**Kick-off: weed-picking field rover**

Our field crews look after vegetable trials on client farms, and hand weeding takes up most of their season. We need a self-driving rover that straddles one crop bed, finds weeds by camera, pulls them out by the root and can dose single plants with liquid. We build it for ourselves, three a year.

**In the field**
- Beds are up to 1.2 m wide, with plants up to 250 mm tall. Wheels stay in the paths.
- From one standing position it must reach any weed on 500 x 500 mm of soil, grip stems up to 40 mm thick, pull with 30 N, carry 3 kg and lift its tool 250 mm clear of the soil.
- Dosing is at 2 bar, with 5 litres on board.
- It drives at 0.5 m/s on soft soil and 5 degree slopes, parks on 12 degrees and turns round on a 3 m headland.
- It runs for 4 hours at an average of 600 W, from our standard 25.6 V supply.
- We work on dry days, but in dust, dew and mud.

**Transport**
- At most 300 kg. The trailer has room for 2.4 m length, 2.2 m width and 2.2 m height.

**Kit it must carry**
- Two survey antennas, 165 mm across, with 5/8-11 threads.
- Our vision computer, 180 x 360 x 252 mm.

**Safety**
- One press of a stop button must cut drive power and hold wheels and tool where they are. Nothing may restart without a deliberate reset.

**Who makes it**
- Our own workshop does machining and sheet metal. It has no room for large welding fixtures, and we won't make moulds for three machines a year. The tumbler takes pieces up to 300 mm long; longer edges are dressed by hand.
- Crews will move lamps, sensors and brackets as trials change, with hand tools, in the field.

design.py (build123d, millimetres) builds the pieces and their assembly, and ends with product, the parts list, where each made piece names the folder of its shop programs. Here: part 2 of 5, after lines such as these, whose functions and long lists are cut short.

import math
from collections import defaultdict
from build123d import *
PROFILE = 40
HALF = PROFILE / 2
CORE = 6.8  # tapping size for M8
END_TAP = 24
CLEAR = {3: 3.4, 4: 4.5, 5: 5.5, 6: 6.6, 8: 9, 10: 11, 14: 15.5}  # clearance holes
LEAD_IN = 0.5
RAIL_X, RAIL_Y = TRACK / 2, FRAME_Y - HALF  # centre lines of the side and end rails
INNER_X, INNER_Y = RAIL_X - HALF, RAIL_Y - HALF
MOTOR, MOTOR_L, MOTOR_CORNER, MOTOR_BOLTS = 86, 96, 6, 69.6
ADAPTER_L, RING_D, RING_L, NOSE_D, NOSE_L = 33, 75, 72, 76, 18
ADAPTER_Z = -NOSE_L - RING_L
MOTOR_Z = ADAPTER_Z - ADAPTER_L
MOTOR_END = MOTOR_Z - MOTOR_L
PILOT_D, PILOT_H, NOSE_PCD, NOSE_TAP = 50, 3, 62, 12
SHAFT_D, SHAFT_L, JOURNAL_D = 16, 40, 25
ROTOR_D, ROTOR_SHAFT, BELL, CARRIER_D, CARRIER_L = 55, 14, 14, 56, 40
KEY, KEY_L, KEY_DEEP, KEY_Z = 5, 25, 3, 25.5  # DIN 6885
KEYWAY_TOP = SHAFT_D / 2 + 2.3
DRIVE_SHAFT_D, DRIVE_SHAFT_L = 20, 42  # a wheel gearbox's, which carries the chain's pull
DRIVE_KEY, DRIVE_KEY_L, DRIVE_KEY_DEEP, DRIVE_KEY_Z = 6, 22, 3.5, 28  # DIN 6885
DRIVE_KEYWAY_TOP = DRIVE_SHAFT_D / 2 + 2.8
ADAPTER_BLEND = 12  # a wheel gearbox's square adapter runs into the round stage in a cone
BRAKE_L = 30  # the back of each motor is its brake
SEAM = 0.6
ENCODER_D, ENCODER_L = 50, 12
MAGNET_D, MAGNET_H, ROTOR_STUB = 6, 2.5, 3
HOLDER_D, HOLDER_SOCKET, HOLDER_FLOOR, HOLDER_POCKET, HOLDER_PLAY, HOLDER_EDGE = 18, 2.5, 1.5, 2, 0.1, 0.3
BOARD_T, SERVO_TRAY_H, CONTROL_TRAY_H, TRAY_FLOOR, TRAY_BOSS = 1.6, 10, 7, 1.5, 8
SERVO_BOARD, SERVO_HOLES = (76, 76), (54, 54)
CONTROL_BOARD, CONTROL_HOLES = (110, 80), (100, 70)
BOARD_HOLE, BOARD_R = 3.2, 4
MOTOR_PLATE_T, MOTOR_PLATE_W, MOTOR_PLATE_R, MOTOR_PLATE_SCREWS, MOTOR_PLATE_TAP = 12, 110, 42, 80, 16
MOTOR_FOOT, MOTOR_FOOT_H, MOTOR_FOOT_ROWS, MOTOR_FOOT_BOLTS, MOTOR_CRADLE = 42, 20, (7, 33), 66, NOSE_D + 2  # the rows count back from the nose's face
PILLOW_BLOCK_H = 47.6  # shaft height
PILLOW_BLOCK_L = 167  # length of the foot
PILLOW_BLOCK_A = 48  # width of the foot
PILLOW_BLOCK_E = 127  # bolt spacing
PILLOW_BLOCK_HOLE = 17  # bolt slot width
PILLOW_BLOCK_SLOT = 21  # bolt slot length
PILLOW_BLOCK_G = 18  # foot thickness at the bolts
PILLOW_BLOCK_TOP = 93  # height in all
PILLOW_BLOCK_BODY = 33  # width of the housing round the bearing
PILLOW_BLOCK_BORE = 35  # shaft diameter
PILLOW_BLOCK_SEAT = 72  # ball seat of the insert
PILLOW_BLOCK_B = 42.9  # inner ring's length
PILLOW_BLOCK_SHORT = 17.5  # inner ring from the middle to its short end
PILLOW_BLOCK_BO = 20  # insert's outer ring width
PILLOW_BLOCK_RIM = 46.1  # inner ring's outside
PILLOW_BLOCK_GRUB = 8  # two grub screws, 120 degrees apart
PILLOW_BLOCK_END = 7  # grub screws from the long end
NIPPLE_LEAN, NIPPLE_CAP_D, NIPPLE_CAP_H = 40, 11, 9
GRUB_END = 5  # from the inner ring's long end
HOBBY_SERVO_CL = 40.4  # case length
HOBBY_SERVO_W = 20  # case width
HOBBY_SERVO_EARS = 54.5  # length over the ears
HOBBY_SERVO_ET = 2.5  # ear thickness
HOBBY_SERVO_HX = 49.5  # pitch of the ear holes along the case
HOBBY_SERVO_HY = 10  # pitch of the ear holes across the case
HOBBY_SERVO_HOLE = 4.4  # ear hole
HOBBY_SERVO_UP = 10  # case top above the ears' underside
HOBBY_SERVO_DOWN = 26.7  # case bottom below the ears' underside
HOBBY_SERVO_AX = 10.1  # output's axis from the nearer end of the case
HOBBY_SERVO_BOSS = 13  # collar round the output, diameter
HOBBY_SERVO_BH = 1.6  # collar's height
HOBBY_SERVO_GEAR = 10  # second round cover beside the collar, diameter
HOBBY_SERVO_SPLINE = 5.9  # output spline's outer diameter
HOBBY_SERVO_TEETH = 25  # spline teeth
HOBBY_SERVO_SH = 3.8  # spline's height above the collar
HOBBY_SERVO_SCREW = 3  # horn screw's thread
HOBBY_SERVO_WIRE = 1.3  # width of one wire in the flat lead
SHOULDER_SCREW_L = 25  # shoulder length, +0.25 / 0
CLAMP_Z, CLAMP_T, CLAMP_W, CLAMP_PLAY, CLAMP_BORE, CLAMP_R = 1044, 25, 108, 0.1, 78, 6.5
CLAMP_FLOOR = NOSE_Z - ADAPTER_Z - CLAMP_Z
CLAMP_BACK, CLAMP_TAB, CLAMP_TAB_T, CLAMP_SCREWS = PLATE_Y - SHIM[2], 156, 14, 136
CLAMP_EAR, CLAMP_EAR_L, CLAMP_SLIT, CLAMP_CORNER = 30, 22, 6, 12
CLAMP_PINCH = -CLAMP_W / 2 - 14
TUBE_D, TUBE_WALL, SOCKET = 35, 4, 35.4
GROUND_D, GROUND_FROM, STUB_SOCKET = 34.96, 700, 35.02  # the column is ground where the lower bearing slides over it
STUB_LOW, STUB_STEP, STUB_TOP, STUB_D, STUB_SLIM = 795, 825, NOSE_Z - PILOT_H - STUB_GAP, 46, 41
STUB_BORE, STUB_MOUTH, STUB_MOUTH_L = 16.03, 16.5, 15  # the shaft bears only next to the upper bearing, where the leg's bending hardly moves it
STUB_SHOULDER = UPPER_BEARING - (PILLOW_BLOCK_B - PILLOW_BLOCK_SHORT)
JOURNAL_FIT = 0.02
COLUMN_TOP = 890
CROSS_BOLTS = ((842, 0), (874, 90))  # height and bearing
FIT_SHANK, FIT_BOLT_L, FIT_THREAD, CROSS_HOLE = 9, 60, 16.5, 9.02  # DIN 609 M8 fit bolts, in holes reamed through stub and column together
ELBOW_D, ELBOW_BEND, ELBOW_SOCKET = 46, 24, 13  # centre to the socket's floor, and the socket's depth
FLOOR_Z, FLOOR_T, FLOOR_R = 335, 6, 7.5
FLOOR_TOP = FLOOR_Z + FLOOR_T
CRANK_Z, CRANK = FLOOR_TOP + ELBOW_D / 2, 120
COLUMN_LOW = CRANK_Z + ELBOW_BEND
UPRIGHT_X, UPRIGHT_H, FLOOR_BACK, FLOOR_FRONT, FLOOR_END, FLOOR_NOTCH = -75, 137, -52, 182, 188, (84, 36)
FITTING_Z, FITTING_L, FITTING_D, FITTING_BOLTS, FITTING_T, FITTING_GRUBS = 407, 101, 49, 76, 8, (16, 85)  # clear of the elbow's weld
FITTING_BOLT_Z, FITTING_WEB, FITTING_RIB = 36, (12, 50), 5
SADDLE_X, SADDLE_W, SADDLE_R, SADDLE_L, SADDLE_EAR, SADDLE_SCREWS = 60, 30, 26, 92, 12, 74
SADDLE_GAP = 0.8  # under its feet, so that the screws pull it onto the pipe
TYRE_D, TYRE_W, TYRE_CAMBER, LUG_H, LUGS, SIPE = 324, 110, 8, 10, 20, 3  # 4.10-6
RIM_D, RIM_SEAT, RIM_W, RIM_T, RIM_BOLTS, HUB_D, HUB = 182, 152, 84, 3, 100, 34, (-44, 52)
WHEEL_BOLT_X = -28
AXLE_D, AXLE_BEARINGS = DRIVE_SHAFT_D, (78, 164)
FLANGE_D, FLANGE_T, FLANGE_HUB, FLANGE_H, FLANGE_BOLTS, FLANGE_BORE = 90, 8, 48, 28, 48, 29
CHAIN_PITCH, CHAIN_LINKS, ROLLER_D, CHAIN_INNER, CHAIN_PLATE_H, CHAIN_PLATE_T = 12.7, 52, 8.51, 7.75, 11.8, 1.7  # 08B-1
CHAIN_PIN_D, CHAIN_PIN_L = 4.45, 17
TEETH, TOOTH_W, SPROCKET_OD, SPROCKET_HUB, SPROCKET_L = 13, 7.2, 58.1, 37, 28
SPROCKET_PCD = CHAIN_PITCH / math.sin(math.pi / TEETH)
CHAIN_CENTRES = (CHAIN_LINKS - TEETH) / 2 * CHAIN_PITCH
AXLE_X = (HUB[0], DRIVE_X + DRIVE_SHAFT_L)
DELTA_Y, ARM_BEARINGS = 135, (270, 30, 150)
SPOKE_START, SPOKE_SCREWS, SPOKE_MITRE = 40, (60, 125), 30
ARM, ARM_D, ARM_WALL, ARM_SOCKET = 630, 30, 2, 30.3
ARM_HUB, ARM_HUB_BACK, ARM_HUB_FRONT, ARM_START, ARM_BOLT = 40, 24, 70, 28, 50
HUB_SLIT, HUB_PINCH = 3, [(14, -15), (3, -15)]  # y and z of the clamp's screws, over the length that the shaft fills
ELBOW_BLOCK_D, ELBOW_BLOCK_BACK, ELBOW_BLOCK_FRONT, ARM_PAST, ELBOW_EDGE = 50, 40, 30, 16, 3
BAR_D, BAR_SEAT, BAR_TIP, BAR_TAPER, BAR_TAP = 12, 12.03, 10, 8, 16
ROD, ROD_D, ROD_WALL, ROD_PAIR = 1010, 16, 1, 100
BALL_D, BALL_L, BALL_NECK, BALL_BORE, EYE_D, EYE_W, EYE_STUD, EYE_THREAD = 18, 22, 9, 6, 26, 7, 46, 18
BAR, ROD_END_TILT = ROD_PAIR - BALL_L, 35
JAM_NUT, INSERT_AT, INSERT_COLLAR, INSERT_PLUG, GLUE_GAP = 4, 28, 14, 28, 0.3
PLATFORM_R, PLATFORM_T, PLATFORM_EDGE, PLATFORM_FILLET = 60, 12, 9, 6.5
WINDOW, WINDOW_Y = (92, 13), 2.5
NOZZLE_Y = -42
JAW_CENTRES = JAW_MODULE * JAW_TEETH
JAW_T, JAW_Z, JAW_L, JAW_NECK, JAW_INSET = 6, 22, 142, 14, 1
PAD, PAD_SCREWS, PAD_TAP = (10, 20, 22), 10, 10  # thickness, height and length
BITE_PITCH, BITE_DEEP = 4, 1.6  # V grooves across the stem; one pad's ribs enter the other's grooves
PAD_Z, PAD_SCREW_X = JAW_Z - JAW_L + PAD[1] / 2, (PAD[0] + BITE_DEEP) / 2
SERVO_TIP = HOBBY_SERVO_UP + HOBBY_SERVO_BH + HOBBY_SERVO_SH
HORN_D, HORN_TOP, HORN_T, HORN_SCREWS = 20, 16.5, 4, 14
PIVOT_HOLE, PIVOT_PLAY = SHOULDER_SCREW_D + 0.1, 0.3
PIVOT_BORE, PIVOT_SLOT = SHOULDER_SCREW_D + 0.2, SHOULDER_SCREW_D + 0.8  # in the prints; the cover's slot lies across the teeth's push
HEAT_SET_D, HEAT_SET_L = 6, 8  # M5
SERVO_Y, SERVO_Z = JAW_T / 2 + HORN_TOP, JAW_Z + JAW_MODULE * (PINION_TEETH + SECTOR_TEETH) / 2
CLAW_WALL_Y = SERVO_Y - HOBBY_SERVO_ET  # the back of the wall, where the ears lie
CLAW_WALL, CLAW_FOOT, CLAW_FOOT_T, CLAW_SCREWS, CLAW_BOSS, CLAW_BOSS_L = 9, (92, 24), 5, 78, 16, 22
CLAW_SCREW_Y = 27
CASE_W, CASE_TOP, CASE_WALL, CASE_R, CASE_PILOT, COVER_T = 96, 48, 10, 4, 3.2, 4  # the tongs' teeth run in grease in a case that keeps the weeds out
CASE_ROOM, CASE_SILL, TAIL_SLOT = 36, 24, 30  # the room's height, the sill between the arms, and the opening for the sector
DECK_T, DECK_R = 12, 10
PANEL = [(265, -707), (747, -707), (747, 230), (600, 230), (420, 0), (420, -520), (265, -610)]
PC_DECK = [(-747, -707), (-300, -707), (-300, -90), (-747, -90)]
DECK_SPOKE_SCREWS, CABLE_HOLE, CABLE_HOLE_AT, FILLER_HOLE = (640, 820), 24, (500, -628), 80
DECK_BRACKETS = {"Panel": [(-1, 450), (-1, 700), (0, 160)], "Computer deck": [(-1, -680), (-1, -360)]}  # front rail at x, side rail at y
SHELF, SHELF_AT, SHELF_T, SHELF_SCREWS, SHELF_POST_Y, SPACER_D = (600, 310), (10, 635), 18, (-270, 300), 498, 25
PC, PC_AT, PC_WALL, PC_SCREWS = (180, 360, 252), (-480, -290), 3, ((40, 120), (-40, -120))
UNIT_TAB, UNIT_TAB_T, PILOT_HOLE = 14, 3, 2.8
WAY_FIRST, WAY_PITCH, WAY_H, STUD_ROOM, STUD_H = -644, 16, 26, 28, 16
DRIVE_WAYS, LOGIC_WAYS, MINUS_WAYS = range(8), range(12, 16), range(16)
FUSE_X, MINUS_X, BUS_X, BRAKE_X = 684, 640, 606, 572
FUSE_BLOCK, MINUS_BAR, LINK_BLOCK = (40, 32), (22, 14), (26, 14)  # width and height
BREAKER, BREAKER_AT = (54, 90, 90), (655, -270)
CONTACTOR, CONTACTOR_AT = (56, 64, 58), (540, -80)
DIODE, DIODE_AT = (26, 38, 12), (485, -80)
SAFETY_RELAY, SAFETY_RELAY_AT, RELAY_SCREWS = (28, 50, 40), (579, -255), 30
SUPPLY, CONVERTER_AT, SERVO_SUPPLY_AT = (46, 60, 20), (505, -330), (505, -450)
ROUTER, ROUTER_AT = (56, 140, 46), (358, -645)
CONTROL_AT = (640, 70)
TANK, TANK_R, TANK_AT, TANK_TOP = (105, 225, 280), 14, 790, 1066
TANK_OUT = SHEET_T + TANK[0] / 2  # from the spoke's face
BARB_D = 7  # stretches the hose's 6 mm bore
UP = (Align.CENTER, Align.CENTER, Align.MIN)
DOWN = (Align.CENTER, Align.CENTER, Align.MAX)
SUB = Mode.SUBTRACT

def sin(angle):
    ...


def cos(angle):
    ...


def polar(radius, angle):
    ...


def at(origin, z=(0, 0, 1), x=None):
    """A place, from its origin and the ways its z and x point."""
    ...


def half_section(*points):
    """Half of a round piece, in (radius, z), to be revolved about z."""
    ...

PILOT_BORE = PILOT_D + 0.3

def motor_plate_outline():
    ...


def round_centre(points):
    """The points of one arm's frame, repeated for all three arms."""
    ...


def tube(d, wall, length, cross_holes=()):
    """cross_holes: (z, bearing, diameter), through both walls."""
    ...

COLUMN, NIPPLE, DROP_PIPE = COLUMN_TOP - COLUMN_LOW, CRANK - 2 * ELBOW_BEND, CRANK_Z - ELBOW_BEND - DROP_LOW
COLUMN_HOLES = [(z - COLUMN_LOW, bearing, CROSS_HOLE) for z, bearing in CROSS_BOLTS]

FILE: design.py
ARM_TUBE = ARM + ARM_PAST - ARM_START
ARM_HOLES = [(ARM_BOLT - ARM_START, 0, 6.2), (ARM - ARM_START, 90, BAR_D + 0.2)]
ROD_TUBE = ROD - 2 * (INSERT_AT + INSERT_COLLAR)


def make_column():
    with BuildPart() as column:
        add(tube(TUBE_D, TUBE_WALL, COLUMN, COLUMN_HOLES))
        with BuildSketch(Plane.XY.offset(GROUND_FROM - COLUMN_LOW)):
            Circle(TUBE_D)
            Circle(GROUND_D / 2, mode=SUB)
        extrude(amount=COLUMN, mode=SUB)
    return column.part


def make_crank_nipple():
    return tube(TUBE_D, TUBE_WALL, NIPPLE)


def make_drop_pipe():
    return tube(TUBE_D, TUBE_WALL, DROP_PIPE)


def make_upper_arm():
    return tube(ARM_D, ARM_WALL, ARM_TUBE, ARM_HOLES)


def make_forearm_rod():
    return tube(ROD_D, ROD_WALL, ROD_TUBE)


# ======== Turned pieces


def make_steering_stub():
    """Takes the gearbox shaft above and the column below; its shoulder carries the leg's load into the upper bearing."""
    journal, c, cone = (PILLOW_BLOCK_BORE - JOURNAL_FIT) / 2, LEAD_IN, 0.3 * (STUB_MOUTH - STUB_BORE)
    top, shoulder, step, floor = (z - STUB_LOW for z in (STUB_TOP, STUB_SHOULDER, STUB_STEP, COLUMN_TOP))
    with BuildPart() as stub:
        revolve(half_section((STUB_SOCKET / 2 + c, 0), (STUB_SLIM / 2 - c, 0), (STUB_SLIM / 2, c), (STUB_SLIM / 2, step - 2.5), (STUB_D / 2, step), (STUB_D / 2, shoulder - c),
                             (STUB_D / 2 - c, shoulder), (journal, shoulder), (journal, top - 1), (journal - 1, top), (STUB_MOUTH / 2 + c, top), (STUB_MOUTH / 2, top - c),
                             (STUB_MOUTH / 2, top - STUB_MOUTH_L), (STUB_BORE / 2, top - STUB_MOUTH_L - cone), (STUB_BORE / 2, floor), (STUB_SOCKET / 2, floor), (STUB_SOCKET / 2, c)), Axis.Z)
        with Locations((0, 0, floor)):
            Box(KEYWAY_TOP, KEY, top - floor, align=(Align.MIN, Align.CENTER, Align.MIN), mode=SUB)
        for z, bearing in CROSS_BOLTS:
            with Locations(at((*polar(STUB_D, bearing), z - STUB_LOW), (*polar(1, bearing), 0))):
                Hole(CROSS_HOLE / 2, 2 * STUB_D)
    return stub.part


def make_floor_flange():
    c = LEAD_IN
    with BuildPart() as flange:
        revolve(half_section((FLANGE_BORE / 2, 0), (FLANGE_D / 2 - c, 0), (FLANGE_D / 2, c), (FLANGE_D / 2, FLANGE_T - c), (FLANGE_D / 2 - c, FLANGE_T), (FLANGE_HUB / 2, FLANGE_T),
                             (FLANGE_HUB / 2, FLANGE_H - 1), (FLANGE_HUB / 2 - 1, FLANGE_H), (SOCKET / 2 + c, FLANGE_H), (SOCKET / 2, FLANGE_H - c), (SOCKET / 2, FLANGE_T),
                             (FLANGE_BORE / 2, FLANGE_T)), Axis.Z)
        with Locations((0, 0, FLANGE_T)), GridLocations(FLANGE_BOLTS, FLANGE_BOLTS, 2, 2):
            Hole(4, FLANGE_T)  # M8
    return flange.part


AXLE = AXLE_X[1] - AXLE_X[0]
AXLE_KEY_Z = AXLE - SPROCKET_L / 2
WHEEL_PIN = 6.2


def make_axle():
    with BuildPart() as axle:
        Cylinder(AXLE_D / 2, AXLE, align=UP)
        chamfer(axle.edges().filter_by(GeomType.CIRCLE), LEAD_IN)
        with BuildSketch(Plane.YZ.offset(AXLE_D / 2 - DRIVE_KEY_DEEP)):
            with Locations((0, AXLE_KEY_Z)):
                SlotOverall(DRIVE_KEY_L, DRIVE_KEY, 90)
        extrude(amount=DRIVE_KEY, mode=SUB)
        with Locations(at((AXLE_D, 0, WHEEL_BOLT_X - AXLE_X[0]), (1, 0, 0))):
            Hole(WHEEL_PIN / 2, 2 * AXLE_D)
    return axle.part


def make_elbow_block():
    """Caps the upper arm; the elbow bar crosses it at z = 0."""
    r, c = ELBOW_BLOCK_D / 2, LEAD_IN
    with BuildPart() as block:
        revolve(half_section((ARM_SOCKET / 2 + c, -ELBOW_BLOCK_BACK), (r - ELBOW_EDGE, -ELBOW_BLOCK_BACK), (r, ELBOW_EDGE - ELBOW_BLOCK_BACK), (r, ELBOW_BLOCK_FRONT - ELBOW_EDGE),
                             (r - ELBOW_EDGE, ELBOW_BLOCK_FRONT), (3, ELBOW_BLOCK_FRONT), (3, ARM_PAST), (ARM_SOCKET / 2, ARM_PAST), (ARM_SOCKET / 2, c - ELBOW_BLOCK_BACK)), Axis.Z)  # M6 in the end
        with Locations(at((0, r, 0), (0, 1, 0))):
            Hole(BAR_SEAT / 2, ELBOW_BLOCK_D)
    return block.part


def make_elbow_bar():
    with BuildPart() as bar:
        revolve(half_section((0, 0), (BAR_TIP / 2, 0), (BAR_D / 2, BAR_TAPER), (BAR_D / 2, BAR - BAR_TAPER), (BAR_TIP / 2, BAR), (0, BAR)), Axis.Z)
        with Locations(Pos(0, 0, BAR), Rot(180, 0, 0)):
            Hole(3, BAR_TAP)  # M6
    return bar.part


INSERT_D = ROD_D - 2 * ROD_WALL - GLUE_GAP


def make_rod_insert():
    end, c = INSERT_COLLAR + INSERT_PLUG, LEAD_IN
    with BuildPart() as insert:
        revolve(half_section((4, 0), (ROD_D / 2 - 1, 0), (ROD_D / 2, 1), (ROD_D / 2, INSERT_COLLAR), (INSERT_D / 2, INSERT_COLLAR), (INSERT_D / 2, end - c), (INSERT_D / 2 - c, end),
                             (CORE / 2, end), (CORE / 2, END_TAP), (4, END_TAP)), Axis.Z)  # M8
    return insert.part


HOLDER_L = HOLDER_SOCKET + HOLDER_FLOOR + HOLDER_POCKET


def make_magnet_holder():
    """Caps the rotor's stub: it centres the magnet and keeps it off the steel."""
    socket, pocket, c = (ROTOR_SHAFT + HOLDER_PLAY) / 2, (MAGNET_D + HOLDER_PLAY) / 2, HOLDER_EDGE
    with BuildPart() as holder:
        revolve(half_section((0, HOLDER_SOCKET), (socket, HOLDER_SOCKET), (socket, c), (socket + c, 0), (HOLDER_D / 2, 0), (HOLDER_D / 2, HOLDER_L - c), (HOLDER_D / 2 - c, HOLDER_L),
                             (pocket, HOLDER_L), (pocket, HOLDER_L - HOLDER_POCKET), (0, HOLDER_L - HOLDER_POCKET)), Axis.Z)
    return holder.part


def make_shelf_spacer():
    return tube(SPACER_D, (SPACER_D - CLEAR[8]) / 2, PROFILE)


# ======== Milled pieces


def motor_foot_outline():
    with BuildSketch() as outline:
        add(motor_plate_outline())
        split(bisect_by=Plane.XZ.offset(MOTOR / 2 - MOTOR_FOOT_H))
        Circle(MOTOR_CRADLE / 2, mode=SUB)
    return outline.sketch


MOTOR_FOOT_SEATS = [at((side * MOTOR_FOOT_BOLTS / 2, -MOTOR / 2, back), (0, -1, 0)) for back in MOTOR_FOOT_ROWS for side in (-1, 1)]


def make_motor_bracket():
    """Holds a wheel's gearmotor by its nose, whose face lies on z = 0; the foot runs back under the gearbox."""
    with BuildPart() as bracket:
        extrude(motor_plate_outline(), MOTOR_PLATE_T, dir=(0, 0, -1))
        Hole(PILOT_BORE / 2)
        with PolarLocations(NOSE_PCD / 2, 4, 45):
            Hole(CLEAR[6] / 2)
        extrude(motor_foot_outline(), MOTOR_FOOT, dir=(0, 0, 1))
        with Locations(*MOTOR_FOOT_SEATS):
            Hole(4, MOTOR_FOOT_H)  # M8
    return bracket.part


def clamp_outline():
    with BuildSketch() as outline:
        front, tab_front = -CLAMP_W / 2, CLAMP_BACK - CLAMP_TAB_T
        side = [(CLAMP_EAR / 2, front - CLAMP_EAR_L), (CLAMP_EAR / 2, front), (CLAMP_W / 2 - CLAMP_CORNER, front), (CLAMP_W / 2, front + CLAMP_CORNER),
                (CLAMP_W / 2, tab_front), (CLAMP_TAB / 2, tab_front), (CLAMP_TAB / 2, CLAMP_BACK)]
        Polygon(*side, *[(-x, y) for x, y in side[::-1]], align=None)
        hollow = [(CLAMP_EAR / 2, front), (CLAMP_W / 2, tab_front)]
        fillet([v for v in outline.vertices() if any(math.dist((abs(v.X), v.Y), p) < 0.01 for p in hollow)], CLAMP_R)
    return outline.sketch


def make_gearbox_clamp():
    with BuildPart() as clamp:
        extrude(clamp_outline(), CLAMP_T, dir=(0, 0, 1))
        with BuildSketch(Plane.XY.offset(CLAMP_FLOOR)):
            RectangleRounded(MOTOR + CLAMP_PLAY, MOTOR + CLAMP_PLAY, CLAMP_R)
        extrude(amount=CLAMP_T, mode=SUB)
        Hole(CLAMP_BORE / 2)
        Box(CLAMP_SLIT, CLAMP_W, CLAMP_T, align=(Align.CENTER, Align.MAX, Align.MIN), mode=SUB)
        with Locations(at((CLAMP_EAR / 2, CLAMP_PINCH, CLAMP_T / 2), (1, 0, 0))):
            CounterBoreHole(3, CLEAR[6] / 2, CLAMP_EAR / 2, CLAMP_EAR)  # M6 in the far ear
        with Locations(at((0, CLAMP_BACK, CLAMP_T / 2), (0, 1, 0), (1, 0, 0))), GridLocations(CLAMP_SCREWS, 0, 2, 1):
            Hole(CLEAR[8] / 2, CLAMP_TAB_T + 1)
    return clamp.part


def saddle_outline():
    rise = CRANK_Z - FLOOR_TOP - SADDLE_GAP
    centre = rise - (SOCKET - TUBE_D) / 2  # of the arch, whose crown bears on the pipe
    with BuildSketch() as outline:
        Rectangle(SADDLE_L, SADDLE_EAR, align=(Align.CENTER, Align.MIN))
        Rectangle(2 * SADDLE_R, rise, align=(Align.CENTER, Align.MIN))
        with Locations((0, rise)):
            Circle(SADDLE_R)
        fillet([v for v in outline.vertices() if math.dist((abs(v.X), v.Y), (SADDLE_R, SADDLE_EAR)) < 0.01], CLAMP_R)
        Rectangle(SOCKET, 2 * centre, mode=SUB)
        with Locations((0, centre)):
            Circle(SOCKET / 2, mode=SUB)
    return outline.sketch


def make_pipe_saddle():
    with BuildPart() as saddle:
        extrude(saddle_outline(), SADDLE_W, dir=(0, 0, 1))
        with Locations(at((0, 0, SADDLE_W / 2), (0, -1, 0), (1, 0, 0))), GridLocations(SADDLE_SCREWS, 0, 2, 1):
            Hole(3, SADDLE_EAR + 1)  # M6
    return saddle.part


def make_arm_hub():
    """The arm runs along z and the gearbox shaft along y, with its key toward the arm; the slit back is drawn shut on the shaft."""
    with BuildPart() as hub:
        with Locations((0, 0, -ARM_HUB_BACK)):
            Box(ARM_HUB, ARM_HUB, ARM_HUB_BACK + ARM_HUB_FRONT, align=UP)
        with Locations((0, 0, ARM_HUB_FRONT)):
            CounterSinkHole(ARM_SOCKET / 2, ARM_SOCKET / 2 + LEAD_IN, ARM_HUB_FRONT - ARM_START, 90)
        with BuildSketch(Plane.XZ):
            Circle(SHAFT_D / 2)
            Rectangle(KEY, KEYWAY_TOP, align=(Align.CENTER, Align.MIN))
            Rectangle(HUB_SLIT, ARM_HUB_BACK, align=(Align.CENTER, Align.MAX))
        extrude(amount=ARM_HUB / 2, both=True, mode=SUB)
        with Locations(*[at((-ARM_HUB / 2, y, z), (-1, 0, 0)) for y, z in HUB_PINCH]):
            CounterBoreHole(3, CLEAR[6] / 2, ARM_HUB / 2, ARM_HUB)  # M6 in the far half
        with Locations(at((ARM_HUB / 2, 0, ARM_BOLT), (1, 0, 0))):
            Hole(ARM_HOLES[0][2] / 2, ARM_HUB)
    return hub.part


BITES = [(k + 0.25) * BITE_PITCH for k in range(-3, 3)]  # a quarter pitch off the middle, so that a pad turned over meshes with its twin


def make_jaw_pad():
    """Its ribs' crests lie on x = 0 and the end that is screwed to the tong on z = 0."""
    with BuildPart() as pad:
        with BuildSketch():
            Rectangle(*PAD[:2], align=(Align.MAX, Align.CENTER))
            with Locations(*[(0, y) for y in BITES]):
                RegularPolygon(BITE_DEEP, 4, mode=SUB)
        extrude(amount=PAD[2])
        with Locations(at((-PAD_SCREW_X, 0, 0), (0, 0, -1), (1, 0, 0))), GridLocations(0, PAD_SCREWS, 1, 2):
            Hole(2, PAD_TAP)  # M4
    return pad.part


def window_outline(play=0):
    with BuildSketch() as outline:
        with Locations((0, WINDOW_Y)):
            SlotOverall(*[size - 2 * play for size in WINDOW])
    return outline.sketch


def platform_outline():
    with BuildSketch() as outline:
        reach = PLATFORM_R + PLATFORM_EDGE
        Polygon(*round_centre([(reach, -BAR / 2), (reach, BAR / 2), polar(BAR / 2 / sin(60), 60)]), align=None)
        fillet([v for v in outline.vertices() if math.hypot(v.X, v.Y) < PLATFORM_R], PLATFORM_FILLET)
        fillet([v for v in outline.vertices() if math.hypot(v.X, v.Y) > reach], 2)
    return outline.sketch


PLATFORM_SEATS = [Rot(0, 0, a) * at((PLATFORM_R, side * BAR / 2, 0), (0, side, 0)) for a in ARM_BEARINGS for side in (-1, 1)]
CLAW_TAPS = [(side * CLAW_SCREWS / 2, CLAW_SCREW_Y) for side in (-1, 1)]


def make_platform():
    with BuildPart() as platform:
        extrude(platform_outline(), PLATFORM_T / 2, both=True)
        extrude(window_outline(), PLATFORM_T / 2, both=True, mode=SUB)
        with Locations(*PLATFORM_SEATS):
            Hole(3, BAR_TAP)  # M6
        with Locations(*CLAW_TAPS):
            Hole(2)  # M4
        with Locations((0, NOZZLE_Y)):
            Hole(4)  # M8
    return platform.part


# ======== Printed pieces and boards

SERVO_MID = HOBBY_SERVO_CL / 2 - HOBBY_SERVO_AX - JAW_CENTRES / 2  # the servo lies level, its output over the driven tong's pivot
SERVO_PILOTS = [(SERVO_MID + a * HOBBY_SERVO_HX / 2, SERVO_Z + b * HOBBY_SERVO_HY / 2) for a in (-1, 1) for b in (-1, 1)]
PIVOT_SEAT = SHOULDER_SCREW_L / 2  # y of the shoulder's end; the body carries one end of each pivot and the cover the other
JAW_ROOM = JAW_T / 2 + PIVOT_PLAY
CASE_SCREWS = [(side * (CASE_W - CASE_WALL) / 2, z) for side in (-1, 1) for z in (PLATFORM_T, CASE_TOP - PLATFORM_T / 2)]
PIVOTS = [at((side * JAW_CENTRES / 2, 0, JAW_Z), (0, -1, 0), (1, 0, 0)) for side in (-1, 1)]  # in the tongs' middle plane


def case_outline():
    """On the joint between the claw's body and its cover."""
    with BuildSketch(Plane.XZ.offset(JAW_ROOM)) as outline:
        with Locations((0, CASE_TOP)):
            Rectangle(CASE_W, CASE_TOP - PLATFORM_T / 2, align=(Align.CENTER, Align.MAX))
        fillet(outline.vertices().group_by(Axis.Y)[-1], CASE_R)
    return outline.sketch


def make_claw_body():
    half, top, case = HOBBY_SERVO_EARS / 2 + 3, SERVO_Z + HOBBY_SERVO_W / 2 + 5, JAW_ROOM + CLAW_WALL_Y
    with BuildPart() as body:
        extrude(case_outline(), case, dir=(0, 1, 0))
        extrude(window_outline(PIVOT_PLAY), PLATFORM_T / 2, both=True)  # plugs the platform's window
        with BuildSketch(Plane.XZ.offset(-JAW_ROOM)):
            with Locations((0, JAW_Z + CASE_ROOM / 2)):
                Rectangle(CASE_W - 2 * CASE_WALL, CASE_TOP, align=(Align.CENTER, Align.MAX))
            with Locations((0, JAW_Z - CASE_ROOM / 2)):
                Rectangle(CASE_SILL, CASE_TOP, align=(Align.CENTER, Align.MAX), mode=SUB)
            with Locations((-JAW_CENTRES / 2, CASE_TOP)):
                Rectangle(TAIL_SLOT, CASE_ROOM)
        extrude(amount=WINDOW[1], mode=SUB)
        with Locations(*[at((x, -JAW_ROOM, z), (0, -1, 0)) for x, z in CASE_SCREWS]):
            Hole(CASE_PILOT / 2, case - CLAW_WALL)
        with BuildSketch(Plane.XY.offset(PLATFORM_T / 2)):
            with Locations((0, CLAW_SCREW_Y)):
                RectangleRounded(*CLAW_FOOT, 6)
            with Locations(*CLAW_TAPS):
                Circle(CLEAR[4] / 2, mode=SUB)
        extrude(amount=CLAW_FOOT_T)
        with BuildSketch(Plane.XZ.offset(-CLAW_WALL_Y)) as wall:
            low = 2 * SERVO_Z - top
            Polygon((-half, PLATFORM_T / 2), (half, PLATFORM_T / 2), (SERVO_MID + half, low), (SERVO_MID + half, top), (SERVO_MID - half, top), (SERVO_MID - half, low), align=None)
            fillet(wall.vertices().group_by(Axis.Y)[-1], 4)
            with Locations((SERVO_MID, SERVO_Z)):
                Rectangle(HOBBY_SERVO_CL + 0.6, HOBBY_SERVO_W + 0.6, mode=SUB)
        extrude(amount=CLAW_WALL)
        with BuildSketch(Plane.YZ):  # a rib from the foot up the wall
            Polygon((CLAW_WALL_Y, PLATFORM_T / 2), (CLAW_SCREW_Y + CLAW_FOOT[1] / 2, PLATFORM_T / 2), (CLAW_WALL_Y, low), align=None)
        extrude(amount=CLAW_FOOT_T / 2, both=True)
        with Locations(*[at((x, CLAW_WALL_Y, z), (0, 1, 0)) for x, z in SERVO_PILOTS]):
            Hole(1.35, CLAW_WALL)
        with Locations(*[pivot * Pos(0, 0, -JAW_ROOM) for pivot in PIVOTS]):
            Cylinder(CLAW_BOSS / 2, CLAW_BOSS_L, align=DOWN)
            CounterBoreHole(CLEAR[5] / 2, PIVOT_BORE / 2, PIVOT_SEAT - JAW_ROOM, CLAW_BOSS_L)
        with Locations(*[pivot * Pos(0, 0, -PIVOT_SEAT) for pivot in PIVOTS]):
            Cylinder(HEAT_SET_D / 2, HEAT_SET_L, align=DOWN, mode=SUB)
    return body.part

def make_claw_cover():
    with BuildPart() as cover:
        extrude(case_outline(), COVER_T, dir=(0, -1, 0))
        with Locations(*[pivot * Pos(0, 0, JAW_ROOM) for pivot in PIVOTS]):
            Cylinder(CLAW_BOSS / 2, PIVOT_SEAT - JAW_ROOM - PIVOT_PLAY, align=UP)
        with BuildSketch(Plane.XZ):
            with Locations((-JAW_CENTRES / 2, JAW_Z)):
                Circle(PIVOT_BORE / 2)
            with Locations((JAW_CENTRES / 2, JAW_Z)):
                SlotOverall(PIVOT_SLOT, PIVOT_BORE)  # takes up the scatter of two prints
        extrude(amount=PIVOT_SEAT, mode=SUB)
        with Locations(*[at((x, -JAW_ROOM, z), (0, 1, 0)) for x, z in CASE_SCREWS]):
            Hole(CLEAR[4] / 2)
    return cover.part


def board_tray(size, holes, height):
    with BuildPart() as tray:
        with BuildSketch():
            RectangleRounded(*size, BOARD_R)
            Circle(ROTOR_SHAFT, mode=SUB)
        extrude(amount=TRAY_FLOOR)
        with GridLocations(*holes, 2, 2):
            Cylinder(TRAY_BOSS / 2, height, align=UP)
            Hole(CLEAR[3] / 2)
    return tray.part


def bare_board(size, holes):
    with BuildPart() as board:
        with BuildSketch():
            RectangleRounded(*size, BOARD_R)
            with GridLocations(*holes, 2, 2):
                Circle(BOARD_HOLE / 2, mode=SUB)
        extrude(amount=BOARD_T)
    return board.part


def make_servo_board_tray():
    return board_tray(SERVO_BOARD, SERVO_HOLES, SERVO_TRAY_H)


def make_control_board_tray():
    return board_tray(CONTROL_BOARD, CONTROL_HOLES, CONTROL_TRAY_H)


def make_servo_board():
    return bare_board(SERVO_BOARD, SERVO_HOLES)


def make_control_board():
    return bare_board(CONTROL_BOARD, CONTROL_HOLES)


# ======== Decks: sketched where they lie in the frame


def on_spoke(side, radius, across=0):
    """A point over a side spoke; across counts toward the front."""
    return side * (radius * cos(SPOKE_MITRE) - across * sin(SPOKE_MITRE)), DELTA_Y - radius * sin(SPOKE_MITRE) - across * cos(SPOKE_MITRE)


def bracket_screw(rail, along):
    return (along, HALF - INNER_Y) if rail else (INNER_X - HALF, along)


def unit_screws(size, centre, turned=False):
    reach = (size[1] + UNIT_TAB) / 2
    return [(centre[0] + side * reach * turned, centre[1] + side * reach * (not turned)) for side in (-1, 1)]


def row(section, x, ways, stud_room=0, shift=0):
    """The size and middle of a distribution block; its stud, if it has one, lies beyond the last way."""
    return (section[0], len(ways) * WAY_PITCH + stud_room, section[1]), (x, WAY_FIRST + (ways[0] + ways[-1]) / 2 * WAY_PITCH + stud_room / 2 + shift)


PANEL_UNITS = [("Drive fuse block", *row(FUSE_BLOCK, FUSE_X, DRIVE_WAYS, STUD_ROOM)), ("Logic fuse block", *row(FUSE_BLOCK, FUSE_X, LOGIC_WAYS, STUD_ROOM)),
               ("Minus bar", *row(MINUS_BAR, MINUS_X, MINUS_WAYS, STUD_ROOM, WAY_PITCH / 2)), *[("Link block", *row(LINK_BLOCK, x, DRIVE_WAYS, 0, WAY_PITCH / 2)) for x in (BUS_X, BRAKE_X)],
               ("Main breaker", BREAKER, BREAKER_AT), ("Contactor", CONTACTOR, CONTACTOR_AT), ("Return diode", DIODE, DIODE_AT), ("Safety relay", SAFETY_RELAY, SAFETY_RELAY_AT),
               ("Converter", SUPPLY, CONVERTER_AT), ("Servo supply", SUPPLY, SERVO_SUPPLY_AT), ("Wireless router", ROUTER, ROUTER_AT, True)]
CONTROL_SCREWS = [(CONTROL_AT[0] + a * CONTROL_HOLES[0] / 2, CONTROL_AT[1] + b * CONTROL_HOLES[1] / 2) for a in (-1, 1) for b in (-1, 1)]
PANEL_HOLES = {CLEAR[8]: [on_spoke(1, r) for r in DECK_SPOKE_SCREWS] + [bracket_screw(*b) for b in DECK_BRACKETS["Panel"]],
               PILOT_HOLE: [p for name, *unit in PANEL_UNITS for p in unit_screws(*unit)], 2.1: CONTROL_SCREWS, CABLE_HOLE: [CABLE_HOLE_AT]}
PC_DECK_HOLES = {CLEAR[8]: [on_spoke(-1, r) for r in DECK_SPOKE_SCREWS] + [bracket_screw(*b) for b in DECK_BRACKETS["Computer deck"]],
                 CLEAR[6]: [(PC_AT[0] + x, PC_AT[1] + y) for x, y in PC_SCREWS], CABLE_HOLE: [(-CABLE_HOLE_AT[0], CABLE_HOLE_AT[1])],
                 FILLER_HOLE: [on_spoke(-1, TANK_AT, HALF + TANK_OUT)]}  # a funnel reaches the tank's neck through it
SHELF_OUTLINE = [(SHELF_AT[0] + a * SHELF[0] / 2, SHELF_AT[1] + b * SHELF[1] / 2) for a, b in ((-1, -1), (1, -1), (1, 1), (-1, 1))]
SHELF_HOLES = {CLEAR[8]: [(x, RAIL_Y) for x in SHELF_SCREWS] + [(0, SHELF_POST_Y)]}


def deck_outline(corners):
    with BuildSketch() as outline:
        Polygon(*corners, align=None)
        fillet(outline.vertices(), DECK_R)
    return outline.sketch


def deck(corners, thick, holes):
    with BuildPart() as board:
        extrude(deck_outline(corners), thick, dir=(0, 0, 1))
        for d, places in holes.items():
            with Locations(*places):
                Hole(d / 2)
    return board.part


def make_panel():
    return deck(PANEL, DECK_T, PANEL_HOLES)


def make_computer_deck():
    return deck(PC_DECK, DECK_T, PC_DECK_HOLES)


def make_battery_shelf():
    return deck(SHELF_OUTLINE, SHELF_T, SHELF_HOLES)


# ======== Bought: geared stepper


def motor_square(grooved):
    with BuildSketch() as square:
        Rectangle(MOTOR, MOTOR)
        chamfer(square.vertices(), MOTOR_CORNER)
        if grooved:  # room for the flange screws
            with PolarLocations(MOTOR_BOLTS / math.sqrt(2) + 7, 4, 45):
                SlotCenterToCenter(14, 12, mode=SUB)
    return square.sketch


def motor_stator(length):
    with BuildPart() as stator:
        extrude(motor_square(True).moved(Pos(0, 0, MOTOR_Z)), length, dir=(0, 0, -1))
        extrude(motor_square(False).moved(Pos(0, 0, MOTOR_Z)), 9, dir=(0, 0, -1))
        with Locations((0, 0, MOTOR_Z - 9)), GridLocations(MOTOR_BOLTS + 2, MOTOR_BOLTS + 2, 2, 2):
            Cylinder(4, 5, align=DOWN)  # flange screws
        with BuildSketch(*[Plane.XY.offset(MOTOR_Z - down) for down in (BELL + 2, length - BELL)]):  # seams between the end bells and the stack
            Rectangle(MOTOR + 2, MOTOR + 2)
            Rectangle(MOTOR - 2 * SEAM, MOTOR - 2 * SEAM, mode=SUB)
        extrude(amount=SEAM, mode=SUB)
        with Locations((0, 0, MOTOR_Z - length / 2)):
            Cylinder(ROTOR_D / 2 + 0.3, length - 2 * BELL + 2, mode=SUB)
            Cylinder(ROTOR_SHAFT / 2 + 0.05, length, mode=SUB)
    return stator.part


def with_board_taps(back):
    with BuildPart() as tapped:
        add(back)
        with Locations(at((0, 0, MOTOR_END), (0, 0, -1), (1, 0, 0))), GridLocations(*SERVO_HOLES, 2, 2):
            Hole(1.5, 8)  # M3
    return tapped.part


def make_short_motor_stator():
    return motor_stator(MOTOR_L - BRAKE_L)


def make_wheel_motor_brake():
    """Springs set it, and its coil lifts it."""
    with BuildPart() as brake:
        extrude(motor_square(True).moved(Pos(0, 0, MOTOR_END)), BRAKE_L, dir=(0, 0, 1))
        Hole(ROTOR_SHAFT / 2 + 0.05, -MOTOR_END)
    return brake.part


def make_joint_motor_brake():
    return with_board_taps(make_wheel_motor_brake())


def make_motor_rotor(length):
    shaft, stack, sun, back = ROTOR_SHAFT / 2, ROTOR_D / 2, -NOSE_L - CARRIER_L / 2, MOTOR_Z - length + BELL
    with BuildPart() as rotor:
        revolve(half_section((0, MOTOR_END - ROTOR_STUB), (shaft, MOTOR_END - ROTOR_STUB), (shaft, back), (stack, back), (stack, MOTOR_Z - BELL),
                             (shaft, MOTOR_Z - BELL), (shaft, sun), (0, sun)), Axis.Z)
    return rotor.part


def make_gearbox_flanges():
    with BuildPart() as flanges:
        extrude(motor_square(False).moved(Pos(0, 0, MOTOR_Z)), ADAPTER_L, dir=(0, 0, 1))
        with Locations((0, 0, ADAPTER_Z)):
            Hole(ROTOR_SHAFT / 2 + 1, ADAPTER_L)
        revolve(half_section((JOURNAL_D / 2 + 0.05, -NOSE_L), (NOSE_D / 2, -NOSE_L), (NOSE_D / 2, -1), (NOSE_D / 2 - 1, 0), (PILOT_D / 2, 0), (PILOT_D / 2, PILOT_H - LEAD_IN),
                             (PILOT_D / 2 - LEAD_IN, PILOT_H), (JOURNAL_D / 2 + 0.05, PILOT_H)), Axis.Z)
        with PolarLocations(NOSE_PCD / 2, 4, 45):
            Hole(3, NOSE_TAP)  # M6
    return flanges.part


def make_wheel_gearbox_flanges():
    corner = MOTOR / math.sqrt(2)
    with BuildPart() as flanges:
        add(make_gearbox_flanges())
        revolve(half_section((NOSE_D / 2, ADAPTER_Z), (corner, ADAPTER_Z - ADAPTER_BLEND), (corner, ADAPTER_Z)), Axis.Z, mode=SUB)
    return flanges.part


def make_gearbox_ring():
    with BuildPart() as ring:
        with Locations((0, 0, ADAPTER_Z)):
            Cylinder(RING_D / 2, RING_L, align=UP)
            Cylinder(CARRIER_D / 2 + 1, RING_L, align=UP, mode=SUB)
    return ring.part


def make_gearbox_output(d, length, key, key_l, key_deep, key_z):
    low, sun, shaft = -NOSE_L - 0.1, ROTOR_SHAFT / 2 + 0.3, (d - JOURNAL_FIT) / 2
    with BuildPart() as output:
        revolve(half_section((0, low - CARRIER_L / 2 + 0.5), (sun, low - CARRIER_L / 2 + 0.5), (sun, low - CARRIER_L), (CARRIER_D / 2, low - CARRIER_L), (CARRIER_D / 2, low), (JOURNAL_D / 2, low),
                             (JOURNAL_D / 2, PILOT_H), (shaft, PILOT_H), (shaft, length - LEAD_IN), (shaft - LEAD_IN, length), (0, length)), Axis.Z)
        with BuildSketch(Plane.YZ.offset(d / 2 - key_deep)), Locations((0, key_z)):
            SlotOverall(key_l, key, 90)
        extrude(amount=key, mode=SUB)
    return output.part


def make_motor_encoder():
    with BuildPart() as cap:
        with Locations((0, 0, MOTOR_END)):
            Cylinder(ENCODER_D / 2, ENCODER_L, align=DOWN)
            Cylinder(ROTOR_SHAFT / 2 + 1, ROTOR_STUB + 1, align=DOWN, mode=SUB)
        fillet(cap.edges().group_by(Axis.Z)[0], 2)
    return cap.part


def make_key(width, length):
    with BuildPart() as key:
        with BuildSketch():
            SlotOverall(length, width)
        extrude(amount=width)
    return key.part


def make_magnet():
    with BuildPart() as magnet:
        Cylinder(MAGNET_D / 2, MAGNET_H, align=UP)
    return magnet.part


# ======== Bought: bearings, wheel, chain, pipe fittings


def make_pillow_block_housing():
    hub = PILLOW_BLOCK_TOP - PILLOW_BLOCK_H
    with BuildPart() as housing:
        with BuildSketch():
            RectangleRounded(PILLOW_BLOCK_L, PILLOW_BLOCK_A, 0.3 * PILLOW_BLOCK_A)
        extrude(amount=PILLOW_BLOCK_G)
        fillet(housing.edges().group_by(Axis.Z)[-1], 2)
        with BuildSketch(Plane.XZ):
            with Locations((0, PILLOW_BLOCK_H)):
                Circle(hub)
            Polygon((-1.12 * hub, 0.5 * PILLOW_BLOCK_G), (1.12 * hub, 0.5 * PILLOW_BLOCK_G), (hub, PILLOW_BLOCK_H), (-hub, PILLOW_BLOCK_H), align=None)
        extrude(amount=PILLOW_BLOCK_BODY / 2, both=True)
        split(bisect_by=Plane.XY)  # nothing hangs below the foot
        with Locations(Pos(0, 0, PILLOW_BLOCK_H) * Rot(0, 40, 0)):  # the grease nipple
            Cylinder(3.5, hub + 3, align=(Align.CENTER, Align.CENTER, Align.MIN))
            Cylinder(2.2, hub + 7, align=(Align.CENTER, Align.CENTER, Align.MIN))
        with Locations((0, 0, PILLOW_BLOCK_H)):
            Sphere(PILLOW_BLOCK_SEAT / 2 + 0.2, mode=Mode.SUBTRACT)  # the insert swivels in this seat
        with Locations((0, PILLOW_BLOCK_BODY / 2, PILLOW_BLOCK_H)):
            Box(PILLOW_BLOCK_BO + 0.6, PILLOW_BLOCK_BODY, PILLOW_BLOCK_SEAT + 0.4, mode=Mode.SUBTRACT)  # the insert goes in here, turned on edge
        Box(1.7 * hub, PILLOW_BLOCK_A - 14, 0.6 * PILLOW_BLOCK_G, mode=Mode.SUBTRACT)  # hollow below
        with BuildSketch():
            with Locations((-PILLOW_BLOCK_E / 2, 0), (PILLOW_BLOCK_E / 2, 0)):
                SlotOverall(PILLOW_BLOCK_SLOT, PILLOW_BLOCK_HOLE)
        extrude(amount=PILLOW_BLOCK_G, mode=Mode.SUBTRACT)
    return housing.part


def make_pillow_block_outer_ring():
    with BuildPart() as ring:
        Sphere(PILLOW_BLOCK_SEAT / 2)
        Cylinder(PILLOW_BLOCK_SEAT, PILLOW_BLOCK_BO, mode=Mode.INTERSECT)
        Cylinder(PILLOW_BLOCK_RIM / 2 + 0.05, PILLOW_BLOCK_BO, mode=Mode.SUBTRACT)
        with Locations((0, 0, -PILLOW_BLOCK_BO / 2), (0, 0, PILLOW_BLOCK_BO / 2)):
            Cylinder(0.2 * PILLOW_BLOCK_RIM + 0.3 * PILLOW_BLOCK_SEAT, 2.4, mode=Mode.SUBTRACT)  # the seals lie a little deep
    return Location((0, 0, PILLOW_BLOCK_H), (90, 0, 0)) * ring.part


RING_SEAT = Location((0, PILLOW_BLOCK_SHORT, PILLOW_BLOCK_H), (90, 0, 0))
RING_GRUBS = [Rot(0, 0, turn) * at((PILLOW_BLOCK_BORE / 2, 0, PILLOW_BLOCK_B - PILLOW_BLOCK_END), (1, 0, 0)) for turn in (80, -160)]  # on the bore, looking outward
RING_WALL = (PILLOW_BLOCK_RIM - PILLOW_BLOCK_BORE) / 2


def make_pillow_block_inner_ring():
    with BuildPart() as ring:
        Cylinder(PILLOW_BLOCK_RIM / 2, PILLOW_BLOCK_B, align=(Align.CENTER, Align.CENTER, Align.MIN))
        chamfer(ring.edges().filter_by(GeomType.CIRCLE), 0.6)
        Cylinder(PILLOW_BLOCK_BORE / 2, 3 * PILLOW_BLOCK_B, mode=Mode.SUBTRACT)
        with Locations(*RING_GRUBS):
            Cylinder(PILLOW_BLOCK_GRUB / 2, 3 * RING_WALL, mode=Mode.SUBTRACT)  # M8 x 1
    return ring.part


NIPPLE_SEAT = Pos(0, 0, PILLOW_BLOCK_H) * Rot(0, NIPPLE_LEAN, 0) * Pos(0, 0, PILLOW_BLOCK_TOP - PILLOW_BLOCK_H + 3)


def make_nipple_cap():
    with BuildPart() as cap:
        Cylinder(NIPPLE_CAP_D / 2, NIPPLE_CAP_H, align=UP)
        fillet(cap.edges().group_by(Axis.Z)[-1], NIPPLE_CAP_D / 3)
        Cylinder(2.2, 4.5, align=UP, mode=SUB)
    return cap.part


def make_block_housing(block):
    """The foot stands on z = 0 and the shaft lies along y."""
    (length, width, thick), (hub, body), height = block["foot"], block["body"], block["height"]
    with BuildPart() as housing:
        with BuildSketch():
            RectangleRounded(length, width, 0.3 * width)
        extrude(amount=thick)
        fillet(housing.edges().group_by(Axis.Z)[-1], thick / 9)
        with BuildSketch(Plane.XZ):
            with Locations((0, height)):
                Circle(hub)
            Polygon((-1.1 * hub, thick / 2), (1.1 * hub, thick / 2), (hub, height), (-hub, height), align=None)
        extrude(amount=body / 2, both=True)
        with Locations(at((0, 0, height), (0, 1, 0))):  # the insert sits between two lips
            Cylinder(block["seat"] / 2, block["outer"], mode=SUB)
            Cylinder(block["seat"] / 2 - 1.5, width, mode=SUB)
        with BuildSketch(), GridLocations(block["bolts"], 0, 2, 1):
            SlotOverall(*block["slot"])
        extrude(amount=thick, mode=SUB)
    return housing.part


def make_block_outer_ring(block):
    with BuildPart() as ring:
        with Locations(at((0, 0, block["height"]), (0, 1, 0))):
            Cylinder(block["seat"] / 2, block["outer"])
            Cylinder(block["inner"][0] / 2 + 0.05, block["outer"], mode=SUB)
    return ring.part


def make_block_inner_ring(block):
    """About z, with its grub screw toward +x."""
    outside, short, long = block["inner"]
    with BuildPart() as ring:
        with Locations((0, 0, -short)):
            Cylinder(outside / 2, short + long, align=UP)
            Cylinder(block["bore"] / 2, short + long, align=UP, mode=SUB)
        with Locations(at((outside / 2, 0, long - GRUB_END), (1, 0, 0))):
            Hole(3, outside / 2)  # M6
    return ring.part


def make_rim():
    seat, lip, w, t, disc = RIM_SEAT / 2, RIM_D / 2, RIM_W / 2, RIM_T, RIM_T
    side = [(HUB_D / 2, 8), (HUB_D / 2 + 14, 8), (HUB_D / 2 + 22, disc), (seat - 12, disc), (seat - t, 12), (seat - t, w - 2), (seat + 2, w + t), (lip - 3, w + t), (lip, w + t + 3), (lip, w), (seat, w)]
    with BuildPart() as rim:
        revolve(half_section((AXLE_D / 2 + 0.03, HUB[1]), (HUB_D / 2, HUB[1]), *side, *[(r, -z) for r, z in side[::-1]], (HUB_D / 2, HUB[0]), (AXLE_D / 2 + 0.03, HUB[0])), Axis.Z)
        with Locations(at((HUB_D / 2, 0, WHEEL_BOLT_X), (1, 0, 0))):
            Hole(WHEEL_PIN / 2, HUB_D)
        with BuildSketch(), PolarLocations(RIM_BOLTS / 2, 4, 45):  # the bolts that join the two halves
            RegularPolygon(6.5, 6, major_radius=False)
        extrude(amount=disc + 6, both=True)
        with Locations(at((0, seat - 2, 20), (0, -1, 1))):
            Cylinder(4, 26, align=UP)  # the valve
    return rim.part


def tyre_section(crown, half, side):
    """side: the points of one sidewall, from the rim's seat outward; it ends in an arc at the shoulder."""
    shoulder = (crown - TYRE_CAMBER, half)
    with BuildSketch(Plane.XZ) as section:
        with BuildLine() as wall:
            Polyline((RIM_SEAT / 2, 0), *side[:-1])
            ThreePointArc(side[-2], side[-1], shoulder)
            mirror(wall.line, Plane.XZ)
            ThreePointArc((shoulder[0], -half), (crown, 0), shoulder)
        make_face()
    return section.sketch


def make_tyre():
    """A lugged snow tread: whole and split chevrons in turn, with blocks on the shoulders and a sipe in each."""
    crown, half, bead = TYRE_D / 2, TYRE_W / 2, [(RIM_SEAT / 2, RIM_W / 2), (RIM_D / 2 + 1, RIM_W / 2)]
    chevron = [[(-4, 0), (-16, 30), (2, 30), (14, 0), (2, -30), (-16, -30)]]
    split_chevron = [[(-5, s * 5), (-16, s * 32), (4, s * 32), (15, s * 5)] for s in (-1, 1)]
    shoulders = [[(-20, s * 38), (-20, s * half), (4, s * half), (4, s * 38)] for s in (-1, 1)]
    sipes = [[(x + side * SIPE / 2, s * y) for (x, y), side in zip((start, end, end, start), (-1, -1, 1, 1))] for s in (-1, 1) for start, end in (((2, 9), (-5, 26)), ((-8, 42), (-8, half)))]
    with BuildPart() as tyre:
        for row in range(LUGS):
            with BuildSketch(Plane(Rot(0, 0, (row + 0.5) * 360 / LUGS) * Plane.YZ.offset(crown - 2.8 * LUG_H).location)):
                for block in (split_chevron if row % 2 else chevron) + shoulders:
                    Polygon(*block, align=None)
                for sipe in sipes:
                    Polygon(*sipe, align=None, mode=SUB)
        extrude(amount=3 * LUG_H)
        revolve(tyre_section(crown, half + 2, [bead[0], (RIM_D / 2, half + 2), (RIM_D / 2 + 30, half + 6)]), Axis.Z, mode=Mode.INTERSECT)
        revolve(tyre_section(crown - LUG_H, half - 7, [*bead, (RIM_D / 2 + 30, half - 2)]), Axis.Z)
    return tyre.part


SPROCKET_GRUB_Z = SPROCKET_L / 2


def make_sprocket():
    """The teeth are centred on z = 0; a gap, the keyway and the set screw lie toward +x."""
    seat, pitch = ROLLER_D / 2 + 0.1, SPROCKET_PCD / 2
    with BuildPart() as sprocket:
        with BuildSketch():
            Circle(SPROCKET_OD / 2)
            with PolarLocations(pitch, TEETH):
                Circle(seat, mode=SUB)
                Polygon((-seat * sin(25), -seat * cos(25)), (4, -seat - 2.4), (4, seat + 2.4), (-seat * sin(25), seat * cos(25)), align=None, mode=SUB)
        extrude(amount=TOOTH_W / 2, both=True)
        Cylinder(SPROCKET_HUB / 2, SPROCKET_L - TOOTH_W / 2, align=UP)
        Hole((DRIVE_SHAFT_D + JOURNAL_FIT) / 2)
        Box(DRIVE_KEYWAY_TOP, DRIVE_KEY, 2 * SPROCKET_L, align=(Align.MIN, Align.CENTER, Align.CENTER), mode=SUB)
        with Locations(at((SPROCKET_HUB / 2, 0, SPROCKET_GRUB_Z), (1, 0, 0))):
            Hole(3, SPROCKET_HUB / 2)  # M6
    return sprocket.part


def chain_pins():
    """Round two equal sprockets at x = 0 and x = CHAIN_CENTRES, from the top of the first."""
    r, run = SPROCKET_PCD / 2, CHAIN_CENTRES / CHAIN_PITCH
    half = [(s * CHAIN_PITCH, r) if s <= run else (CHAIN_CENTRES + r * sin((s - run) * 360 / TEETH), r * cos((s - run) * 360 / TEETH)) for s in range(CHAIN_LINKS // 2)]
    return half + [(CHAIN_CENTRES - x, -y) for x, y in half]


def make_chain():
    pins = [Vector(p) for p in chain_pins()]
    links = [Location((p + q) / 2, (0, 0, math.degrees(math.atan2((q - p).Y, (q - p).X)))) for p, q in zip(pins, pins[1:] + pins[:1])]
    with BuildPart() as chain:
        for layer in (0, 1):  # inner plates, then outer plates
            for side in (-1, 1):
                with BuildSketch(Plane.XY.offset(side * (CHAIN_INNER / 2 + layer * (CHAIN_PLATE_T - 0.1)))), Locations(*links[layer::2]):
                    SlotCenterToCenter(CHAIN_PITCH, CHAIN_PLATE_H - 0.6 * layer)
                extrude(amount=side * CHAIN_PLATE_T)
        with Locations(*pins):
            Cylinder(ROLLER_D / 2, CHAIN_INNER + 0.2)
            Cylinder(CHAIN_PIN_D / 2, CHAIN_PIN_L)
    return chain.part


def make_pipe_elbow():
    """Socket-weld elbow; its mouths look along +x and +z."""
    mouth = ELBOW_BEND + ELBOW_SOCKET
    with BuildPart() as elbow:
        with BuildSketch(Plane.XY.offset(ELBOW_BEND)):
            Circle(ELBOW_D / 2 - 2)
            Circle(TUBE_D / 2 - TUBE_WALL, mode=SUB)
        revolve(axis=Axis((ELBOW_BEND, 0, ELBOW_BEND), (0, -1, 0)), revolution_arc=90)
        with Locations(at((0, 0, mouth)), at((mouth, 0, 0), (1, 0, 0))):
            Cylinder(ELBOW_D / 2, ELBOW_SOCKET, align=DOWN)
            Hole(SOCKET / 2, ELBOW_SOCKET)
    return elbow.part


def make_rail_fitting():
    """Galvanised wall flange for a tube that runs past the wall."""
    wall = UPRIGHT_X + FLOOR_T
    with BuildPart() as fitting:
        Cylinder(FITTING_D / 2, FITTING_L, align=UP)
        chamfer(fitting.edges().filter_by(GeomType.CIRCLE), 2)
        with BuildSketch(Plane.YZ.offset(wall)), Locations((0, FITTING_BOLT_Z)):
            RectangleRounded(FITTING_BOLTS + 26, 56, 16)
            with GridLocations(FITTING_BOLTS, 0, 2, 1):
                Circle(CLEAR[8] / 2, mode=SUB)
        extrude(amount=FITTING_T)
        with Locations((wall / 2, 0, FITTING_BOLT_Z)):
            Box(-wall, *FITTING_WEB)
        with BuildSketch(*[Plane.XY.offset(FITTING_BOLT_Z + side * (FITTING_WEB[1] - FITTING_RIB) / 2) for side in (-1, 1)]):
            Polygon((wall, -FITTING_BOLTS / 2), (0, -SOCKET / 2), (0, SOCKET / 2), (wall, FITTING_BOLTS / 2), align=None)
        extrude(amount=FITTING_RIB / 2, both=True)
        with Locations(*[at((FITTING_D / 2 + 2, 0, z), (1, 0, 0)) for z in FITTING_GRUBS]):
            Cylinder(9, 6, align=DOWN)
            Hole(5, FITTING_D / 2)  # M10
        Hole(SOCKET / 2)
    return fitting.part


def make_grommet(hole, thick):
    r, bore = hole / 2, hole / 2 - 2
    with BuildPart() as grommet:
        revolve(half_section((bore, -2), (r + 3, -2), (r + 3, 0), (r, 0), (r, thick), (r + 0.8, thick), (r - 0.5, thick + 2), (bore, thick + 2)), Axis.Z)
    return grommet.part


# ======== Bought: rod end, servo, nozzle


def make_rod_end_eye():
    with BuildPart() as eye:
        with Locations(Rot(90, 0, 0)):
            Cylinder(EYE_D / 2, EYE_W)
        chamfer(eye.edges().filter_by(GeomType.CIRCLE), 1)
        revolve(half_section((0, -EYE_D / 2 + 2), (EYE_W / 2 - 0.2, -EYE_D / 2 + 2), (4, -EYE_THREAD), (4, LEAD_IN - EYE_STUD), (4 - LEAD_IN, -EYE_STUD), (0, -EYE_STUD)), Axis.Z)
        Sphere(BALL_D / 2 + 0.03, rotation=(90, 0, 0), mode=SUB)
    return eye.part


def make_rod_end_ball():
    with BuildPart() as ball:
        Sphere(BALL_D / 2)
        Cylinder(BALL_NECK / 2, BALL_L)
        Hole(BALL_BORE / 2 + 0.05)
    return ball.part


def make_hobby_servo_case():
    mid = HOBBY_SERVO_AX - HOBBY_SERVO_CL / 2
    with BuildPart() as case:
        with Locations((mid, 0, (HOBBY_SERVO_UP - HOBBY_SERVO_DOWN) / 2)):
            Box(HOBBY_SERVO_CL, HOBBY_SERVO_W, HOBBY_SERVO_UP + HOBBY_SERVO_DOWN)
        fillet(case.edges().filter_by(Axis.Z), HOBBY_SERVO_W * 0.05)
        for z in (HOBBY_SERVO_UP - 0.28 * (HOBBY_SERVO_UP + HOBBY_SERVO_DOWN) * 0.5, 0.25 * HOBBY_SERVO_UP - 0.75 * HOBBY_SERVO_DOWN):  # seams between lid, middle and floor
            with BuildSketch(Plane.XY.offset(z)):
                with Locations((mid, 0)):
                    Rectangle(HOBBY_SERVO_CL + 1, HOBBY_SERVO_W + 1)
                    Rectangle(HOBBY_SERVO_CL - 0.5, HOBBY_SERVO_W - 0.5, mode=Mode.SUBTRACT)
            extrude(amount=0.25, mode=Mode.SUBTRACT)
        with BuildSketch():
            with Locations((mid, 0)):
                RectangleRounded(HOBBY_SERVO_EARS, HOBBY_SERVO_W, HOBBY_SERVO_W * 0.08)
                with Locations(*[(x, y) for x in (-HOBBY_SERVO_HX / 2, HOBBY_SERVO_HX / 2) for y in (-HOBBY_SERVO_HY / 2, HOBBY_SERVO_HY / 2)]):
                    Circle(HOBBY_SERVO_HOLE / 2, mode=Mode.SUBTRACT)
        extrude(amount=HOBBY_SERVO_ET)
        with Locations((0, 0, HOBBY_SERVO_UP + HOBBY_SERVO_BH / 2)):
            Cylinder(HOBBY_SERVO_BOSS / 2, HOBBY_SERVO_BH)
        with Locations((-HOBBY_SERVO_BOSS / 2 - HOBBY_SERVO_GEAR * 0.15, 0, HOBBY_SERVO_UP + HOBBY_SERVO_BH / 2)):
            Cylinder(HOBBY_SERVO_GEAR / 2, HOBBY_SERVO_BH)
        with Locations((0, 0, HOBBY_SERVO_UP + HOBBY_SERVO_BH)):
            Hole(HOBBY_SERVO_SPLINE / 2 + 0.2, 2)
        with Locations((HOBBY_SERVO_AX, 0, 4 - HOBBY_SERVO_DOWN)):
            Box(3, 3 * HOBBY_SERVO_WIRE + 0.6, HOBBY_SERVO_WIRE + 0.6, mode=Mode.SUBTRACT)  # where the lead comes out
    return case.part


def make_hobby_servo_output():
    low, top = HOBBY_SERVO_UP + HOBBY_SERVO_BH - 2, HOBBY_SERVO_UP + HOBBY_SERVO_BH + HOBBY_SERVO_SH
    with BuildPart() as output:
        with Locations((0, 0, (low + top) / 2)):
            Cylinder(HOBBY_SERVO_SPLINE / 2, top - low)
        with Locations((0, 0, top - HOBBY_SERVO_SH / 2 + 0.2)):
            with PolarLocations(HOBBY_SERVO_SPLINE / 2, HOBBY_SERVO_TEETH):
                Box(0.1 * HOBBY_SERVO_SPLINE, 1.3 * HOBBY_SERVO_SPLINE / HOBBY_SERVO_TEETH, HOBBY_SERVO_SH - 0.4, mode=Mode.SUBTRACT)  # between the teeth
        with Locations((0, 0, top)):
            Hole(HOBBY_SERVO_SCREW / 2, HOBBY_SERVO_SH + 1)
    return output.part


def make_hobby_servo_lead():
    with BuildPart() as lead:
        with Locations(*[Location((HOBBY_SERVO_AX + 4.2, k * HOBBY_SERVO_WIRE * 0.98, 4 - HOBBY_SERVO_DOWN), (0, 90, 0)) for k in (-1, 0, 1)]):
            Cylinder(HOBBY_SERVO_WIRE / 2, 11.2)
    return lead.part


def make_servo_horn():
    """Round aluminium horn; its bore has the output's 25 teeth."""
    with BuildPart() as horn:
        with Locations((0, 0, HORN_TOP)):
            Cylinder(HORN_D / 2, HORN_T, align=DOWN)
            Hole(CLEAR[3] / 2, HORN_T)
            with GridLocations(HORN_SCREWS, 0, 2, 1):
                Hole(1.5, HORN_T)  # M3
        with Locations((0, 0, SERVO_TIP)):
            Cylinder(HOBBY_SERVO_SPLINE / 2, HORN_T, align=DOWN, mode=SUB)
    return horn.part


def make_nozzle():
    with BuildPart() as nozzle:
        with BuildSketch():
            RegularPolygon(6, 6, major_radius=False)
        extrude(amount=6)
        revolve(half_section((1, -24), (2, -24), (3, -PLATFORM_T), (4, -PLATFORM_T), (4, 6), (3, 6), (3, 16), (BARB_D / 2, 16), (2.8, 22), (1, 22)), Axis.Z)
        Hole(1.01)
    return nozzle.part
